Hand-over after the visit to the garage-equipment wholesaler

They want a ratcheting brake caliper piston spreader: a one-handled hand tool that pushes disc brake pistons back into their bores before new pads go in. Their customers are independent garages. Expect 8,000 a year. It is a mid-priced trade tool; cost matters, but it has to last.

**What it must fit**
- With the pads out, the tightest calipers leave 45 mm between the piston and the opposite wall. The tool has to drop in there and, from its closed width, spread by at least 20 mm without spacers.
- The caliper opening is 135 mm long and 70 mm deep.
- Single pistons are 30 to 55 mm across. Pairs are up to 45 mm across, at 50 mm centres. Nothing may stand proud of the faces that touch them.

**How it is used**
- The caliper often hangs in the wheel arch, with room for only 15° of handle swing, and the handle may have to point any way. No longer than 320 mm overall, and under 1 kg.
- It must drive both ways, chosen with a thumb, and also ratchet before the faces touch anything, with the other hand steadying the tool.
- 20 mm of spread in no more than eight full turns.
- The setting must stay when the hand lets go.

**Loads**
- A free piston needs up to 1 kN. That should take no more than 30 N at the middle of the grip.
- A corroded one can need 5 kN. In a pair, one may stick while the other moves, so all of that can sit 25 mm off centre. Nothing may bend or run back.
- People will pull 100 N on the grip, also at the end of the travel. The tool must neither come apart nor jam for good.

**Surroundings**
Brake dust, road salt, grease, brake fluid, oily gloves. No standard applies.

**Design reasoning**

## What the 45 mm gap leaves

The tool needs 20 mm of travel inside a 45 mm package. I aim for 40 mm closed and 25 mm of travel, so that a piston standing proud or plates that don't quite line up cost nothing.

| Jack, with 1.5 mm pitch | Closed width for 20 mm | Turns for 20 mm | Result |
|---|---|---|---|
| One screw, its nut turning against a plate | about 40 mm | 13 | Too slow. A 3 mm lead would cure that, but the nut still needs a retained thrust bearing on the plate |
| Left- and right-hand screws, end to end | 2 × (10 + 7) + 8 + 1 = 43 mm | 6.7 | Leaves 2 mm for an end stop |
| The same, one screw nesting in the other | 40 mm, with 25 mm of travel | 6.7 | Chosen |

One coupler turns on both screws and moves them apart by 3 mm a turn. The caliper keeps the plates from turning. The thrust runs from plate to plate through the screws, so the handle carries none of it.

The small stud is M16 × 1.5 left-hand, the large one M24 × 1.5 right-hand with an 18 mm bore. Closed, the small stud's tip and its 17.5 mm stop nut lie inside that bore, 0.5 mm off its floor.

## Hand force and handle length

With a thread friction of 0.15, 1 kN takes 1.55 N m on the small thread and 2.24 on the large one. With 0.47 N m of drag that makes 4.3 N m. At 30 N the hand must sit at least 142 mm out. The middle of the grip is at 169 mm, so 1 kN takes 25 N.

A pull of 100 N gives 17 N m, and 4.3 to 5.3 kN of thrust at a friction of 0.15 to 0.12. The lead angles are 1.8° and 1.2°, far below the friction angle, so the threads lock themselves.

## A ratchet for 15° of swing

Twenty-four teeth would step by exactly 15° and leave nothing for play. I use 36 teeth of module 1: 10° a step, about 12° with the play in bearing and pivot. The tooth force is 17 N m / 18 mm = 940 N, or 1 kN along the flank. That bends a tooth with about 1000 / (4.6 × 0.38) = 570 MPa, so the teeth are hardened to 50 HRC.

Two pawls with a selector would need two pivots and two springs. One rocker with a horn at each end needs one of each. A spring plunger bears on one flank of its nose and holds one horn in the wheel; the thumb tips it over to the other.

The ratchet sits between the plates, and the grip starts 112.5 mm out, beyond the plates' corners at 45 mm. The handle therefore swings all the way round.

## Keeping the coupler still on the back stroke

Without load the threads turn freely, and the pawl would drag the coupler back with about 0.1 N m. A hairpin clip in two slits of the coupler presses on the large stud's shank with about 150 N a leg: 2 × 150 × 0.15 × 10.5 mm = 0.47 N m.

The same clip is the large screw's opening stop. The end of the thread meets its legs after 12.5 mm, and a 3.2 mm lip of the coupler backs them. The small screw stops when its nut meets the shoulder inside the coupler, also after 12.5 mm. Neither jaw can run out, even if one screw gets ahead.

## The stuck piston, 25 mm off centre

This case sizes the plates and studs. The moment is 5 kN × 25 mm = 125 N m.

- **Small stud**, 14 mm neck: 125,000 / 269 + 5,000 / 154 = 497 MPa in the skin, hardened to yield at about 800. The soft core, 11 mm across, sees 397 against 450.
- **Large stud**, shank 21 / 18 mm: 125,000 / 418 + 5,000 / 92 = 353 MPa against 450.
- **Plate**, 4 mm thick, at the edge of the collar: 5,000 × 15 / 163 = 460 MPa averaged over its height, against about 1000. At 3 mm it would be 820, with the peak near the stud higher still. At 6 mm the tool would be 44 mm closed, up to 44.75 with the plates lined up, and barely enter.
- **Riveted head**: if the collar bears 8.5 mm off the axis, the pull is 5 × 16.5 / 8.5 = 9.7 kN. I estimate that it yields at 11.5.
- **Ratchet**: the threads carry the moment across their pitch diameters, so their flanks press with at least 125 / 7.5 = 16.7 kN on the small stud and 125 / 11.5 = 10.9 on the large one. At a friction of 0.15 the coupler then takes 16.7 × 1.31 + 10.9 × 2.00 + 5 × 0.48 + 0.47 = 46.5 N m, or 275 N on the grip. That is 9.2 N m per kN besides the drag, so a pull of 100 N gives only (17 − 0.47) / 9.2 = 1.8 kN there, and 275 N bends a tooth with 570 × 46.5 / 17 = 1560 MPa, past its yield of about 1450. A wider ratchet would still need the 275 N, and guides between the plates would block the handle. So the plates are only 80 mm long: they still reach past the centres of both pistons, and can shift (135 − 80) / 2 = 27.5 mm in the opening to bring the screws in line with the stuck one. Plates of 121 mm would nearly fill the opening, shift only 7 mm and leave the load 18 mm off. That pairs sit midway in the opening is still to be checked.

The stud's square end is riveted into a countersink, which leaves the working face flush and keys the plate. That end must be soft enough to spread from 7.4 mm square to a head of about 10 mm. The studs are therefore of cold-heading steel, hardened only in and around the jack threads.

## Materials and processes at 8,000 a year

| Piece | Material | Process | What it asks of the shape |
|---|---|---|---|
| Plates (2) | C45, 40 HRC, black | Blanked, countersunk, hardened | Hole wider than the thickness; one die for both |
| Studs | 23MnB4, jack threads at 32 HRC, phosphated | Turned, square milled, induction-hardened | Square end that stays soft for riveting |
| Stop nut | 23MnB4, black | Cold-formed, tapped, hardened | Flange that enters the large stud's bore |
| Coupler | 42CrMo4, black | Turned, hobbed, slit, teeth hardened | Hubs below the tooth roots, so the hob runs out |
| Drag clip | Spring steel, flat wire | Bent on edge | One constant section |
| Cheeks (2), bar | S355, zinc plated | Blanked | Flat outlines; the bar's small holes are drilled |
| Pawl | Sintered steel | Pressed, horns hardened | One outline, rounded tips |
| Pawl rivet | 23MnB4, zinc plated | Headed, riveted | Shoulder longer than the pawl is thick |
| Plunger | C45, 50 HRC | Headed from wire | Round nose |
| Plunger spring | Spring steel | Coiled | Closed ends |
| Grip | TPE | Moulded onto the bar | Holes in the bar to key it |

The two handle rivets are bought, 4 mm with a 10 mm grip. The bar's 5 mm thickness sets the gap for the wheel (4.7), pawl (4.6) and plunger (4.7).

## Order of assembly

1. Rivet each stud into its plate. Mould the grip onto the bar.
2. Lay one cheek over the handle rivets and the pawl rivet. Add the greased coupler, bar, pawl, plunger and spring.
3. Fit the second cheek and set the rivets.
4. Screw in the small stud. Fit its stop nut through the coupler's wide end, with thread locker.
5. Screw in the large stud and snap the clip onto its shank.

With the clip pulled out, the near plate unscrews for greasing.

## Check against the brief

| Target | Verdict |
|---|---|
| Enters 45 mm | Met: 40 mm; up to 40.75 with the plates lined up |
| 20 mm of spread | Met: 25 mm; at least 23.5 lined up |
| Opening 135 × 70 mm; the pistons listed; flush faces | Met: plates 80 × 61 mm, heads flush |
| 15° of swing, handle any way | Met: 10° a step, about 12° with play |
| 320 mm, 1 kg | Met: under 270 mm in any position; about 0.72 kg |
| Both ways, by thumb | Drives both ways; thumb reach between the plates and thumb force to be tested, also in oily gloves, the force estimated at 2.5 N |
| Ratchets without load | Met on paper, as long as the near plate is held; drag to be tested |
| Eight turns for 20 mm | Met: 6.7 |
| Setting stays | Met: self-locking threads |
| 30 N for 1 kN | Met: 25 N, with greased threads |
| 5 kN, also 25 mm off centre | Missed with the screws midway between a pair: 100 N on the grip gives only 1.8 kN there, and the ratchet's teeth yield before 5 kN. This stays open until the wholesaler says whether the tool may be backed off and shifted 25 mm, in line with the stuck piston, provided that the pair sits midway in the opening. On the axis it takes (5 × 3.79 + 0.47) / 0.169 = 115 N on the grip at a friction of 0.15, against at least 275 N off centre. Even the 115 N is above the 100 N people will pull, which gives 4.3 kN on the axis; for 5 kN there the middle of the grip must move out to 195 mm. Plates and studs to be tested: they hold by these sums, with a least margin of 1.1, but the sums leave out the small stud's collar |
| 100 N at the end stops | To be tested: up to 5.2 kN on the clip, which I estimate bears 11; 7.3 kN on the stop nut; about 7 kN on the closed stops, which the reversed ratchet must free |
| Salt, dust, brake fluid | To be tested |
| Has to last | Not shown: wear of threads, ratchet and clip needs an endurance test under load |
| Mid price | Not costed |

The trade-offs:
- The small stud's core has little in hand when one piston sticks. Its 1 mm collar then takes about 5 + 9.7 = 14.7 kN near one edge, which a test has to settle once the bending and shear there are worked out.
- Only 2.7 threads are engaged when fully closed; at full opening it is 3.8 on the small stud and slightly less on the large one.
- The thread starts aren't indexed, which costs the 0.75 mm at each end.
- Nothing seals the threads, so they depend on grease.
- The grip's solid ribs cool slowly in the mould.

design.py (build123d, millimetres) builds the pieces and their assembly, and ends with product, the parts list, where each made piece names the folder of its shop programs. Its other words: bodies: what moves as one, the first standing still; joins: how the copies of a body hold; joints: a tree, each at 0 in the pose drawn; after: joints that move first; holds_by: the pair that keeps a setting, or hand, or load; stops: copies that meet at the end of a range; followers: pushed along until they touch; springs: their two ends; order: each copy with the way it comes from, and how far; show: about six seconds of the product at work; stands: false if it is held, hung or bolted down; set: formed after fitting; yearly: how many are made in a year; spec: the ratings, loads, sizes and flows of such a product.

FILE: design.py
"""Ratcheting brake caliper piston spreader: a left- and right-hand screw jack between two plates."""
from math import acos, cos, degrees, pi, radians, sin, sqrt, tan

from build123d import *


# Jack; threads, clip, pawl and plunger are greased
CLOSED, STROKE = 40, 25  # over the plates' outer faces
PITCH = 1.5  # both threads, ISO metric fine, fit 6H/6h with 0.12 of play on the flanks
SMALL_D, LARGE_D = 16, 24  # M16 x 1.5 left-hand, M24 x 1.5 right-hand
THREAD_CHAMFER, EDGE = 1, 0.5

# Pressure plate
PLATE_L, PLATE_H, PLATE_T = 80, 61, 4  # short enough to shift in line with one stuck piston of a pair
PLATE_FLAT, PLATE_END = 60, 41  # long edges before their corners are rounded; height of the blunt ends
PLATE_CORNER_R, PLATE_BREAK_R, PLATE_EDGE_R = 3, 10, 0.4
SINK_D, SINK_RIM = 11, 0.4  # each stud is riveted flush into a countersink; the rim of its head lies this much lower
SQUARE, SQUARE_R = 7.5, 1.5  # the square spigot under that head keys the plate
SQUARE_PLAY = 0.1  # until the riveting swells it

# Studs; the small one is on the far plate
GAP = CLOSED - 2 * PLATE_T
COLLAR_D, COLLAR_T = 20, 1  # backs the plate and is the closed stop
NECK_D, NECK_R = 14, 1.5  # fully rounded relief, at the thread's root
NUT_L = 7  # the coupler's small thread
SMALL_L = COLLAR_T + NUT_L + STROKE / 2
TIP_D, TIP_PITCH, TIP_L = 8, 1, 7  # M8 x 1 right-hand, so the stop tightens the nut; with thread locker
TIP_NECK_D, TIP_NECK_W = 6.6, 1.5
STOP_D, STOP_FLANGE, STOP_AF = 17.5, 3, 12  # flanged stop nut
LARGE_L = GAP - COLLAR_T - NUT_L  # closed, its tip meets the floor of the coupler's chamber
LARGE_THREAD_L, SHANK_D = 6.5, 21  # a short thread on a plain shank
NEST_D, NEST_DEPTH = 18, 20  # the small stud and its nut nest in the large one

# Coupler and ratchet wheel
END_GAP = 0.3  # to the near plate
CHAMBER_L = LARGE_L - END_GAP
COUPLER_L = CHAMBER_L + NUT_L
BEARING_D, BEARING_PLAY = 30, 0.3  # the hubs turn in the cheeks' punched holes
HUB_D = BEARING_D - BEARING_PLAY
RELIEF_D, RELIEF_W, MOUTH = 24.5, 2.5, 0.3
MODULE, TEETH, PRESSURE_ANGLE = 1, 36, 20  # alike on both flanks, so the ratchet drives either way
WHEEL_D, WHEEL_T = MODULE * (TEETH + 2), 4.7
HEAD_Y = -2  # the ratchet sits off centre, toward the near plate
WHEEL_Z = GAP / 2 - END_GAP + HEAD_Y

# Drag clip, a hairpin of flat spring wire in two slits of the coupler. Each leg presses on the large stud's shank with 150 N:
# 0.47 N m keeps the coupler still on the back stroke. The end of the thread meets the legs at full opening
CLIP_W, CLIP_T, CLIP_FREE = 4, 1.5, 3.5  # free, the bow is bent that many degrees further
CLIP_BOW, CLIP_TIP = 8.5, 9  # from the screw axis to the bow's centre and to the tips
CLIP_NOTCH, CLIP_BLEND_R = 0.25, 10  # a notch in each leg snaps onto the shank
CLIP_SEAT_R = (SHANK_D + CLIP_W) / 2
CLIP_BOW_R = CLIP_SEAT_R - CLIP_NOTCH
CLIP_KINK = degrees(acos(1 - CLIP_NOTCH / (CLIP_SEAT_R + CLIP_BLEND_R)))
CLIP_KINK_L = (CLIP_SEAT_R + CLIP_BLEND_R) * sin(radians(CLIP_KINK))
SLIT_W, SLIT_BRIDGE = 1.6, 19.5
SLIT_Z = CHAMBER_L - LARGE_THREAD_L - STROKE / 2 - CLIP_T  # the lip before the slits backs the clip at that stop

# Cheeks, bar and rivets; x runs from the screw axis along the handle
HEAD_D, HEAD_TAPER, HEAD_BLEND_R = 40, 23, 25
BAR_W, BAR_T, CHEEK_T = 21, 5, 2.5
CHEEK_END, CHEEK_CORNER_R = 91, 2
BAR_START, BAR_CORNER_R = 39, 2.5
SLOT_W, SLOT_END, SLOT_R = 5, 58, 0.5  # holds plunger and spring
RIVET_X = (64, 82)
RIVET_D, RIVET_HEAD_D, RIVET_HEAD_H, RIVET_PLAY = 4, 7, 2.4, 0.2
STACK = BAR_T + 2 * CHEEK_T

# Pawl, about its pivot
PIVOT_X, PAWL_T, PAWL_BORE, PAWL_PLAY = 27, 4.6, 7, 0.3
TILT = 16  # either way from the middle; there the flat front lies on the wheel's tips
FRONT = PIVOT_X * cos(radians(TILT)) - WHEEL_D / 2
HORN_Y, HORN_H, HORN_LAND, HORN_R = 7.6, 1.3, 0.25, 0.2
RAMP_ANGLE, DRIVE_ANGLE, DRIVE_L = 45, 25, 3  # slipping and driving face of a horn
WING_X, WING_Y, WING_W, WING_R = 1, 16, 4.5, 1.5  # thumb wings, standing out beyond the cheeks
NOTCHES, NOTCH_R, NOTCH_DEPTH = 3, 0.8, 0.35  # thumb serration
NOSE_X, NOSE_ANGLE, NOSE_R = 10, 48, 0.5  # each flank lies at that angle to the middle
PIN_D, PIN_END_D = PAWL_BORE - PAWL_PLAY, 5  # shouldered pawl rivet
PIN_HEAD_D, PIN_HEAD_H = 7.5, 1.5
PLUNGER_D, PLUNGER_L = 4.7, 16.5
SPRING_D, SPRING_WIRE, SPRING_COILS, SPRING_FREE = 4, 0.4, 6, 9.5  # 3.3 N: the pawl drags with about 0.1 N m
# The plunger bears on one flank of the nose, which holds one horn in the wheel
NOSE_TOUCH = (NOSE_X * sin(radians(NOSE_ANGLE)) + PLUNGER_D / 2) / sin(radians(NOSE_ANGLE + TILT))
PLUNGER_X = PIVOT_X + NOSE_TOUCH - PLUNGER_D / 2
SPRING_X = PLUNGER_X + PLUNGER_L
SPRING_L = SLOT_END - SPRING_X

# Grip
GRIP_START, GRIP_END, GRIP_W, GRIP_T = 112.5, 225, 26, 10
LIP_R = 1.5
TAIL_X = GRIP_END - GRIP_W / 2  # centre of the grip's round end
BAR_TAIL_X = TAIL_X - 1  # centre of the bar's round end
RIB_SPREAD, RIB_H = 0.6, 6  # two ribs along the near face, at that share of its half width
RIB_START, RIB_RISE, RIB_FALL = 115, 16, 9  # the far face is plain
KEY_X, KEY_D = (130, 160, 190), 6  # the grip is moulded onto the bar and through these holes
REST_X, REST_D = (145, 175, 210), 3  # left in the far face by the pins that the bar rests on in the mould

AXIS_Z, DROOP = PLATE_H / 2, 1.5


def turned(points):
    """A body of revolution about Z; points are (radius, z)."""
    with BuildPart() as body:
        with BuildSketch(Plane.XZ):
            Polygon(*points, align=None)
        revolve(axis=Axis.Z)
    return body.part


def make_plate():
    """The inner face lies on z = 0, the working face below it."""
    half = [(PLATE_L / 2, PLATE_END / 2), (PLATE_FLAT / 2, PLATE_H / 2), (-PLATE_FLAT / 2, PLATE_H / 2), (-PLATE_L / 2, PLATE_END / 2)]
    with BuildPart() as plate:
        with BuildSketch() as outline:
            Polygon(*half, *[(-x, -y) for x, y in half], align=None)
            fillet(outline.vertices().filter_by(lambda v: abs(v.Y) > PLATE_H / 2 - 0.1), PLATE_BREAK_R)
            fillet(outline.vertices().filter_by(lambda v: abs(v.X) > PLATE_L / 2 - 0.1), PLATE_CORNER_R)
            RectangleRounded(SQUARE, SQUARE, SQUARE_R, mode=Mode.SUBTRACT)
        extrude(amount=-PLATE_T)
        fillet(plate.faces().sort_by(Axis.Z)[0].outer_wire().edges(), PLATE_EDGE_R)
        add(turned([(0, -PLATE_T), (SINK_D / 2, -PLATE_T), (0, SINK_D / 2 - PLATE_T)]), mode=Mode.SUBTRACT)
    return plate.part


def spigot(riveted):
    """A stud's square end, below z = 0: riveted into the plate, or as milled."""
    rim = SINK_D / 2 - SINK_RIM
    with BuildPart() as end:
        with BuildSketch() as section:
            side = SQUARE if riveted else SQUARE - SQUARE_PLAY
            RectangleRounded(side, side, SQUARE_R)
        extrude(amount=-(PLATE_T if riveted else round(spigot(True).volume / section.sketch.area, 1)))
        if riveted:
            add(turned([(0, -PLATE_T), (rim - SINK_RIM, -PLATE_T), (rim, SINK_RIM - PLATE_T), (0, SINK_D / 2 - PLATE_T)]))
    return end.part


def make_small_stud(riveted=True):
    """The collar bears on the plate at z = 0."""
    r, relief, tip, neck, end = SMALL_D / 2, NECK_D / 2 + NECK_R, TIP_D / 2, TIP_NECK_D / 2, SMALL_L + TIP_L
    with BuildPart() as stud:
        with BuildSketch(Plane.XZ):
            Polygon((0, 0), (COLLAR_D / 2, 0), (COLLAR_D / 2, COLLAR_T), (relief, COLLAR_T), (r, COLLAR_T + NECK_R),
                    (r, SMALL_L - THREAD_CHAMFER), (r - THREAD_CHAMFER, SMALL_L), (neck, SMALL_L), (neck, SMALL_L + TIP_NECK_W),
                    (tip, SMALL_L + TIP_NECK_W), (tip, end - EDGE), (tip - EDGE, end), (0, end), align=None)
            with Locations((relief, COLLAR_T + NECK_R)):
                Circle(NECK_R, mode=Mode.SUBTRACT)
        revolve(axis=Axis.Z)
        add(spigot(riveted))
    return stud.part


def make_large_stud(riveted=True):
    """The shank bears on the plate at z = 0."""
    r, shank, bore = LARGE_D / 2, SHANK_D / 2, NEST_D / 2
    shoulder, floor = LARGE_L - LARGE_THREAD_L, LARGE_L - NEST_DEPTH
    with BuildPart() as stud:
        add(turned([(0, 0), (shank, 0), (shank, shoulder), (r, shoulder), (r, LARGE_L - THREAD_CHAMFER), (r - THREAD_CHAMFER, LARGE_L),
                    (bore + EDGE, LARGE_L), (bore, LARGE_L - EDGE), (bore, floor), (0, floor)]))
        add(spigot(riveted))
    return stud.part


def make_clip():
    """Lies on z = 0, with its bow toward +y."""
    with BuildPart() as clip:
        with BuildLine() as path:
            leg = Line((CLIP_BOW_R, -CLIP_TIP), (CLIP_BOW_R, -CLIP_KINK_L))
            for radius, angle in ((CLIP_BLEND_R, -CLIP_KINK), (CLIP_SEAT_R, 2 * CLIP_KINK), (CLIP_BLEND_R, -CLIP_KINK)):
                leg = JernArc(leg @ 1, leg % 1, radius, angle)
            Line(leg @ 1, (CLIP_BOW_R, CLIP_BOW))
            mirror(about=Plane.YZ)
            CenterArc((0, CLIP_BOW), CLIP_BOW_R, 0, 180)
        with BuildSketch(Plane.XZ.offset(CLIP_TIP)):
            with Locations((CLIP_BOW_R, CLIP_T / 2)):
                Rectangle(CLIP_W, CLIP_T)
        sweep(path=path.wire())
    return clip.part


def make_stop_nut():
    """The flange, on z = 0, meets the coupler's inner shoulder at full opening."""
    with BuildPart() as nut:
        with BuildSketch():
            Circle(STOP_D / 2)
        extrude(amount=STOP_FLANGE)
        with BuildSketch():
            RegularPolygon(STOP_AF / 2, 6, major_radius=False)
        extrude(amount=TIP_L)
        Hole(TIP_D / 2)
    return nut.part


def flank(radius, side):
    """The point of an involute flank at that radius, for a tooth on +x."""
    alpha, pitch_r = radians(PRESSURE_ANGLE), MODULE * TEETH / 2
    roll = acos(min(pitch_r * cos(alpha) / radius, 1))
    angle = pi / 2 / TEETH + tan(alpha) - alpha - tan(roll) + roll
    return radius * cos(angle), side * radius * sin(angle)


def make_coupler():
    """The large thread opens at z = 0, the small one at the top."""
    hub, large, small = HUB_D / 2, LARGE_D / 2, SMALL_D / 2
    tip_r, root_r = WHEEL_D / 2, WHEEL_D / 2 - 2.25 * MODULE
    with BuildSketch() as tooth:
        with BuildLine():
            for side in (1, -1):
                ThreePointArc(*[flank(r, side) for r in (root_r, tip_r - MODULE, tip_r)])
            RadiusArc(flank(tip_r, 1), flank(tip_r, -1), tip_r)
            Line(flank(root_r, 1), flank(root_r, -1))
        make_face()
    with BuildPart() as coupler:
        with BuildSketch(Plane.XY.offset(WHEEL_Z)):
            Circle(root_r)
            with PolarLocations(0, TEETH):
                add(tooth.sketch)
        extrude(amount=WHEEL_T / 2, both=True)
        add(turned([(0, 0), (hub - EDGE, 0), (hub, EDGE), (hub, COUPLER_L - EDGE), (hub - EDGE, COUPLER_L), (0, COUPLER_L)]))
        add(turned([(0, 0), (large + MOUTH, 0), (large, MOUTH), (large, CHAMBER_L - RELIEF_W),
                    (RELIEF_D / 2, CHAMBER_L - RELIEF_W), (RELIEF_D / 2, CHAMBER_L), (small, CHAMBER_L),
                    (small, COUPLER_L - MOUTH), (small + MOUTH, COUPLER_L), (0, COUPLER_L)]), mode=Mode.SUBTRACT)
        with BuildSketch(Plane.XY.offset(SLIT_Z)):
            Rectangle(WHEEL_D, WHEEL_D)
            Rectangle(SLIT_BRIDGE, WHEEL_D, mode=Mode.SUBTRACT)
        extrude(amount=SLIT_W, mode=Mode.SUBTRACT)
    return coupler.part


def make_cheek():
    taper, r, w = radians(HEAD_TAPER), HEAD_D / 2, BAR_W / 2
    tangent, neck = (r * sin(taper), r * cos(taper)), (r - w * cos(taper)) / sin(taper)
    with BuildPart() as cheek:
        with BuildSketch() as outline:
            with BuildLine():
                CenterArc((0, 0), r, 180, -90 - HEAD_TAPER)
                Polyline(tangent, (neck, w), (CHEEK_END, w), (CHEEK_END, 0))
                mirror(about=Plane.XZ)
            make_face()
            fillet(outline.vertices().filter_by(lambda v: abs(v.X - neck) < 0.1), HEAD_BLEND_R)
            fillet(outline.vertices().filter_by(lambda v: v.X > CHEEK_END - 0.1 and abs(v.Y) > 1), CHEEK_CORNER_R)
            Circle(BEARING_D / 2, mode=Mode.SUBTRACT)
            with Locations((PIVOT_X, 0)):
                Circle((PIN_END_D + RIVET_PLAY) / 2, mode=Mode.SUBTRACT)
            with Locations(*[(x, 0) for x in RIVET_X]):
                Circle((RIVET_D + RIVET_PLAY) / 2, mode=Mode.SUBTRACT)
        extrude(amount=CHEEK_T / 2, both=True)
    return cheek.part


def make_bar():
    with BuildPart() as bar:
        with BuildSketch() as outline:
            with Locations((BAR_START, 0)):
                Rectangle(BAR_TAIL_X - BAR_START, BAR_W, align=(Align.MIN, Align.CENTER))
            fillet(outline.vertices().group_by(Axis.X)[0], BAR_CORNER_R)
            with Locations((BAR_TAIL_X, 0)):
                Circle(BAR_W / 2)
            with Locations(*[(x, 0) for x in KEY_X]):
                Circle(KEY_D / 2, mode=Mode.SUBTRACT)
            with Locations((SLOT_END, 0)):
                RectangleRounded(SLOT_END, SLOT_W, SLOT_R, align=(Align.MAX, Align.CENTER), mode=Mode.SUBTRACT)
            with Locations(*[(x, 0) for x in RIVET_X]):
                Circle((RIVET_D + RIVET_PLAY) / 2, mode=Mode.SUBTRACT)
        extrude(amount=BAR_T / 2, both=True)
    return bar.part


def make_pawl():
    """A rocker: a flat front with a horn at each end, two thumb wings, and a nose at the back."""
    ramp_top = Vector(-FRONT - HORN_H, HORN_Y + HORN_H / tan(radians(RAMP_ANGLE)))
    horn_tip = ramp_top + Vector(0, HORN_LAND)
    heel = horn_tip + Vector(DRIVE_L, 0).rotate(Axis.Z, DRIVE_ANGLE)
    wing = [Vector(WING_X - WING_W / 2, WING_Y), Vector(WING_X + WING_W / 2, WING_Y)]
    waist = Vector(wing[1].X, (NOSE_X - wing[1].X) * tan(radians(NOSE_ANGLE)))
    upper = [Vector(-FRONT, HORN_Y), ramp_top, horn_tip, heel, *wing, waist]
    thumb = wing[0] - heel
    notches = [heel + thumb * ((k + 0.8) / (NOTCHES + 1)) + thumb.normalized().rotate(Axis.Z, 90) * (NOTCH_R - NOTCH_DEPTH)
               for k in range(NOTCHES)]
    with BuildPart() as pawl:
        with BuildSketch() as outline:
            Polygon(*[(p.X, -p.Y) for p in upper], (NOSE_X, 0), *[(p.X, p.Y) for p in reversed(upper)], align=None)
            for corners, radius in ((wing + [waist], WING_R), ([Vector(NOSE_X, 0)], NOSE_R), (upper[:3], HORN_R)):
                fillet([v for v in outline.vertices() for p in corners if (Vector(v.X, abs(v.Y)) - p).length < 0.01], radius)
            with Locations(*[(p.X, side * p.Y) for p in notches for side in (1, -1)]):
                Circle(NOTCH_R, mode=Mode.SUBTRACT)
            Circle(PAWL_BORE / 2, mode=Mode.SUBTRACT)
        extrude(amount=PAWL_T / 2, both=True)
    return pawl.part


def dome(d, h):
    """A round head standing on z = 0."""
    radius = (d * d / 4 + h * h) / (2 * h)
    with BuildPart() as head:
        with BuildSketch(Plane.XZ):
            with BuildLine():
                Polyline((0, h), (0, 0), (d / 2, 0))
                RadiusArc((d / 2, 0), (0, h), -radius)
            make_face()
        revolve(axis=Axis.Z)
    return head.part


def pin_tail():
    """The length of each end of the pawl rivet that becomes a head."""
    return round(dome(PIN_HEAD_D, PIN_HEAD_H).volume / (pi * PIN_END_D**2 / 4), 1)


def make_pawl_rivet(riveted=True):
    with BuildPart() as pin:
        Cylinder(PIN_D / 2, BAR_T)
        Cylinder(PIN_END_D / 2, STACK if riveted else STACK + 2 * pin_tail())
        if riveted:
            with Locations(Plane.XY.offset(STACK / 2), (-Plane.XY).offset(STACK / 2)):
                add(dome(PIN_HEAD_D, PIN_HEAD_H))
    return pin.part


def make_plunger():
    """The round nose is at z = 0."""
    r = PLUNGER_D / 2
    with BuildPart() as plunger:
        with BuildSketch(Plane.XZ):
            with BuildLine():
                RadiusArc((0, 0), (r, r), -r)
                Polyline((r, r), (r, PLUNGER_L), (0, PLUNGER_L), (0, 0))
            make_face()
        revolve(axis=Axis.Z)
    return plunger.part


def make_spring():
    with BuildPart() as spring:
        with BuildSketch():
            Circle(SPRING_D / 2)
            Circle(SPRING_D / 2 - SPRING_WIRE, mode=Mode.SUBTRACT)
        extrude(amount=SPRING_L)
    return spring.part


def grip_section(x, rib=0.0, w=GRIP_W / 2, face=GRIP_T / 2):
    """The grip across x: a flat sleeve with round edges, its +z face raised by two ribs."""
    y = RIB_SPREAD * w
    with BuildSketch(Plane.YZ.offset(x)) as section:
        with BuildLine():
            for floor, crest in ((face, face + rib), (-face, -face)):
                Bezier((w, 0), (0.99 * w, 0.8 * crest), (0.92 * w, crest), (y, crest))
                Bezier((y, crest), (0.35 * y, crest), (0.3 * y, floor), (0, floor))
            mirror(about=Plane.YZ)
        make_face()
    return section.sketch.face()


def tail_section(angle):
    """A section of the round end, that many degrees round it; the ribs run out here."""
    r, half_t = GRIP_W / 2, GRIP_T / 2
    x = r * sin(radians(angle))
    rib = RIB_H * (1 + cos(pi * min(x / RIB_FALL, 1))) / 2
    face = half_t * sqrt(1 - max(1 - (r - x) / half_t, 0) ** 2)
    return grip_section(TAIL_X + x, rib, r * cos(radians(angle)), face)


def grip_body():
    rib_top = RIB_START + RIB_RISE
    with BuildPart() as body:
        extrude(grip_section(GRIP_START), amount=RIB_START - GRIP_START, dir=(1, 0, 0))
        fillet(body.edges().group_by(Axis.X)[0], LIP_R)
        loft([grip_section(RIB_START + RIB_RISE * k / 6, RIB_H * (1 - cos(pi * k / 6)) / 2) for k in range(7)])
        extrude(grip_section(rib_top, RIB_H), amount=TAIL_X - rib_top, dir=(1, 0, 0))
        loft([tail_section(angle) for angle in range(0, 81, 8)])
    return body.part


def rest_pins():
    with BuildPart() as pins:
        with BuildSketch(Plane.XY.offset(-BAR_T / 2)):
            with Locations(*[(x, 0) for x in REST_X]):
                Circle(REST_D / 2)
        extrude(amount=-GRIP_T / 2)
    return pins.part


def make_grip():
    with BuildPart() as grip:
        add(grip_body())
        add([make_bar(), rest_pins()], mode=Mode.SUBTRACT)
    return grip.part


def make_rivet():
    with BuildPart() as rivet:
        Cylinder(RIVET_D / 2, STACK, align=(Align.CENTER, Align.CENTER, Align.MAX))
        with Locations(Plane.XY, (-Plane.XY).offset(STACK)):
            add(dome(RIVET_HEAD_D, RIVET_HEAD_H))
    return rivet.part


# Frames: each jaw with z pointing inward, the handle with z toward the near plate
NEAR = Location((0, -GAP / 2, AXIS_Z), (-90, 0, 0))
FAR = Location((0, GAP / 2, AXIS_Z), (90, 0, 0))
HEAD = Location((0, HEAD_Y, AXIS_Z), (90, 0, 0)) * Rot(0, 0, -DROOP)
COUPLER = HEAD * Pos(0, 0, WHEEL_Z) * Rot(180, 0, 180 / TEETH)
ALONG = Rot(0, 90, 0)

if __name__ == "__main__":
    plate, cheek, rivet = make_plate(), make_cheek(), make_rivet()
    assembly = Compound(children=[
        NEAR * plate,  # Pressure plate-1
        NEAR * make_large_stud(),  # Large stud-1
        FAR * plate,  # Pressure plate-2
        FAR * make_small_stud(),  # Small stud-1
        FAR * Pos(0, 0, SMALL_L) * make_stop_nut(),  # Stop nut-1
        COUPLER * make_coupler(),  # Coupler-1
        COUPLER * Pos(0, 0, SLIT_Z) * make_clip(),  # Drag clip-1
        *[HEAD * Pos(0, 0, side * (BAR_T + CHEEK_T) / 2) * cheek for side in (-1, 1)],  # Cheek
        HEAD * make_bar(),  # Handle bar-1
        *[HEAD * Pos(x, 0, STACK / 2) * rivet for x in RIVET_X],  # Handle rivet
        HEAD * Pos(PIVOT_X, 0, 0) * make_pawl_rivet(),  # Pawl rivet-1
        HEAD * Pos(PIVOT_X, 0, 0) * Rot(0, 0, -TILT) * make_pawl(),  # Pawl-1
        HEAD * Pos(PLUNGER_X, 0, 0) * ALONG * make_plunger(),  # Plunger-1
        HEAD * Pos(SPRING_X, 0, 0) * ALONG * make_spring(),  # Plunger spring-1
        HEAD * make_grip(),  # Grip-1
    ])


def on_handle(x):
    return list((HEAD * Pos(x, 0, 0)).position)


def thread(male, d, pitch, start, end):
    return {"male": male, "d": d, "pitch": pitch, "from": [0, 0, start], "to": [0, 0, end]}


OPEN = 360 * STROKE / (2 * PITCH)  # the coupler's turning from closed to open
CLICK, LIFT = 360 / TEETH, 7.5  # one tooth; the pawl's turn that puts a horn on the tooth tips

CENTRE, TO_NEAR, TO_FAR = [0, 0, AXIS_Z], [0, -1, 0], [0, 1, 0]
OUTWARD = [cos(radians(DROOP)), 0, -sin(radians(DROOP))]


def ratchet_stroke(n, clicks=6):
    """The clicks of the nth back stroke, then the working stroke, with both plates held by the caliper."""
    steps, turned_to = [], (n + 1) * clicks * CLICK
    for k in range(n * clicks, (n + 1) * clicks):
        steps += [{"move": {"swing": (k + 0.65) * CLICK, "pawl": LIFT}, "seconds": 0.08, "steady": True},
                  {"move": {"swing": (k + 1) * CLICK}, "seconds": 0.04, "steady": True},
                  {"move": {"pawl": 0}, "seconds": 0.04, "steady": True}]
    return [*steps, {"move": {"near screw": turned_to, "far screw": turned_to}, "seconds": 0.5}]


product = {
    "name": "Ratcheting brake caliper piston spreader",
    "yearly": 8000,
    "pieces": {
        "Pressure plate": {"folder": "plate", "material": "steel C45", "finish": "blackened steel"},
        "Small stud": {"folder": "small_stud", "material": "bolt steel 23MnB4", "finish": "#5c5c58 phosphated steel", "set": True,
                       "threads": [thread(True, SMALL_D, PITCH, COLLAR_T + 2 * NECK_R, SMALL_L),
                                   thread(True, TIP_D, TIP_PITCH, SMALL_L + TIP_NECK_W, SMALL_L + TIP_L)]},
        "Large stud": {"folder": "large_stud", "material": "bolt steel 23MnB4", "finish": "#5c5c58 phosphated steel", "set": True,
                       "threads": [thread(True, LARGE_D, PITCH, LARGE_L - LARGE_THREAD_L, LARGE_L)]},
        "Stop nut": {"folder": "stop_nut", "material": "bolt steel 23MnB4", "finish": "blackened steel",
                     "threads": [thread(False, TIP_D, TIP_PITCH, 0, TIP_L)]},
        "Coupler": {"folder": "coupler", "material": "alloy steel 42CrMo4", "finish": "blackened steel",
                    "threads": [thread(False, LARGE_D, PITCH, 0, CHAMBER_L - RELIEF_W),
                                thread(False, SMALL_D, PITCH, CHAMBER_L, COUPLER_L)]},
        "Drag clip": {"folder": "clip", "material": "spring steel", "finish": "blackened steel"},
        "Cheek": {"folder": "cheek", "material": "structural steel S355", "finish": "zinc steel"},
        "Handle bar": {"folder": "bar", "material": "structural steel S355", "finish": "zinc steel"},
        "Pawl": {"folder": "pawl", "material": "sintered steel", "finish": "steel"},
        "Pawl rivet": {"folder": "pawl_rivet", "material": "bolt steel 23MnB4", "finish": "zinc steel", "set": True},
        "Plunger": {"folder": "plunger", "material": "steel C45", "finish": "steel"},
        "Plunger spring": {"folder": "spring", "material": "spring steel", "finish": "steel"},
        "Grip": {"folder": "grip", "material": "TPE", "finish": "#f47a33 plastic"},
        "Handle rivet": {"bought": f"RIVET {RIVET_D}x{STACK:g}", "finish": "chrome"},
    },
    "bodies": {
        "near jaw": ["Pressure plate-1", "Large stud-1"],
        "coupler": ["Coupler-1", "Drag clip-1"],
        "far jaw": ["Pressure plate-2", "Small stud-1", "Stop nut-1"],
        "handle": ["Cheek-1", "Cheek-2", "Handle bar-1", "Handle rivet-1", "Handle rivet-2", "Pawl rivet-1", "Grip-1", "Plunger spring-1"],
        "pawl": ["Pawl-1"],
        "plunger": ["Plunger-1"],
    },
    "joins": [
        ["Large stud-1", "Pressure plate-1", "stake"],
        ["Small stud-1", "Pressure plate-2", "stake"],
        ["Pawl rivet-1", "Cheek-1", "stake"],
        ["Pawl rivet-1", "Cheek-2", "stake"],
        ["Grip-1", "Handle bar-1", "overmould"],
    ],
    # Each screw has its own stop at both ends, so neither jaw can run out, however the plates are swivelled.
    "joints": [
        {"name": "near screw", "type": "screw", "on": "near jaw", "moves": "coupler", "at": CENTRE, "axis": TO_FAR,
         "pitch": PITCH, "range": [0, OPEN], "holds_by": ["Drag clip-1", "Large stud-1"]},
        {"name": "far screw", "type": "screw", "on": "coupler", "moves": "far jaw", "at": CENTRE, "axis": TO_NEAR,
         "pitch": -PITCH, "range": [0, OPEN]},
        {"name": "swing", "type": "hinge", "on": "coupler", "moves": "handle", "at": CENTRE, "axis": TO_NEAR,
         "holds_by": ["Pawl-1", "Coupler-1"], "after": {"pawl": LIFT}},
        # At 0 the lower horn drives and the plates spread; tipped over, the upper horn closes them.
        {"name": "pawl", "type": "hinge", "on": "handle", "moves": "pawl", "at": on_handle(PIVOT_X), "axis": TO_NEAR,
         "range": [0, 2 * TILT], "holds_by": ["Plunger-1", "Pawl-1"]},
        {"name": "plunger", "type": "slide", "on": "handle", "moves": "plunger", "at": on_handle(PLUNGER_X), "axis": OUTWARD,
         "range": [0, 1.5]},  # the nose's tip pushes it back by 1.3
    ],
    "stops": [
        {"joint": "near screw", "at": 0, "between": ["Coupler-1", "Large stud-1"]},
        {"joint": "near screw", "at": OPEN, "between": ["Drag clip-1", "Large stud-1"]},
        {"joint": "far screw", "at": 0, "between": ["Coupler-1", "Small stud-1"]},
        {"joint": "far screw", "at": OPEN, "between": ["Coupler-1", "Stop nut-1"]},
        {"joint": "pawl", "at": 0, "between": ["Pawl-1", "Coupler-1"]},
        {"joint": "pawl", "at": 2 * TILT, "between": ["Pawl-1", "Coupler-1"]},
    ],
    "followers": [
        {"joint": "plunger", "between": ["Plunger-1", "Pawl-1"], "toward": -1},
    ],
    "springs": [{"copy": "Plunger spring-1", "from": ["plunger", on_handle(SPRING_X)], "to": ["handle", on_handle(SLOT_END)]}],
    "order": [
        {"put": ["Pressure plate-2"]},
        {"put": ["Small stud-1"], "from": TO_NEAR, "travel": 10},
        {"group": "ratchet", "steps": [
            {"group": "handle", "steps": [{"put": ["Handle bar-1"]}, {"put": ["Grip-1"], "from": OUTWARD, "travel": 120}]},
            {"put": ["Cheek-1"]},
            {"put": ["Handle rivet-1", "Handle rivet-2"], "from": TO_FAR, "travel": 30},
            {"put": ["Pawl rivet-1", "Coupler-1"], "from": TO_NEAR, "travel": 30},
            {"put": ["@handle"], "from": TO_NEAR, "travel": 30},
            {"put": ["Pawl-1"], "from": TO_NEAR, "travel": 30},
            {"put": ["Plunger-1"], "from": TO_NEAR, "travel": 30},
            {"put": ["Plunger spring-1"], "from": TO_NEAR, "travel": 30},
            {"put": ["Cheek-2"], "from": TO_NEAR, "travel": 30},
        ]},
        {"put": ["@ratchet"], "from": TO_NEAR, "travel": 30},
        {"put": ["Stop nut-1"], "from": TO_NEAR, "travel": 25},
        {"group": "near jaw", "steps": [
            {"put": ["Pressure plate-1"]},
            {"put": ["Large stud-1"], "from": TO_FAR, "travel": 10},
        ]},
        {"put": ["@near jaw"], "from": TO_NEAR, "travel": 30},
        {"put": ["Drag clip-1"], "from": list(Plane(COUPLER).y_dir), "travel": 30},
    ],
    "show": [
        *ratchet_stroke(0),
        *ratchet_stroke(1),
        {"move": {"near screw": OPEN, "far screw": OPEN}, "seconds": 3.5},
        {"move": {"pawl": 2 * TILT}, "seconds": 0.5},
    ],
    "stands": False,  # held in the hand
    "spec": {
        "size": [None, CLOSED, None],
        "grams": 716,
        "loads": [{"on": "Pressure plate-2", "newtons": 5000, "way": TO_NEAR, "at": [0, CLOSED / 2, AXIS_Z]},
                  # One piston of a pair sticks, and takes the whole thrust
                  {"on": "Pressure plate-2", "newtons": 5000, "way": TO_NEAR, "at": [25, CLOSED / 2, AXIS_Z]},
                  {"joint": "swing", "newtons": 100}],
        "work": [{"drive": "near screw", "by": "hand", "out": "near screw", "travel": OPEN, "newtons": 4200}],
    },
}
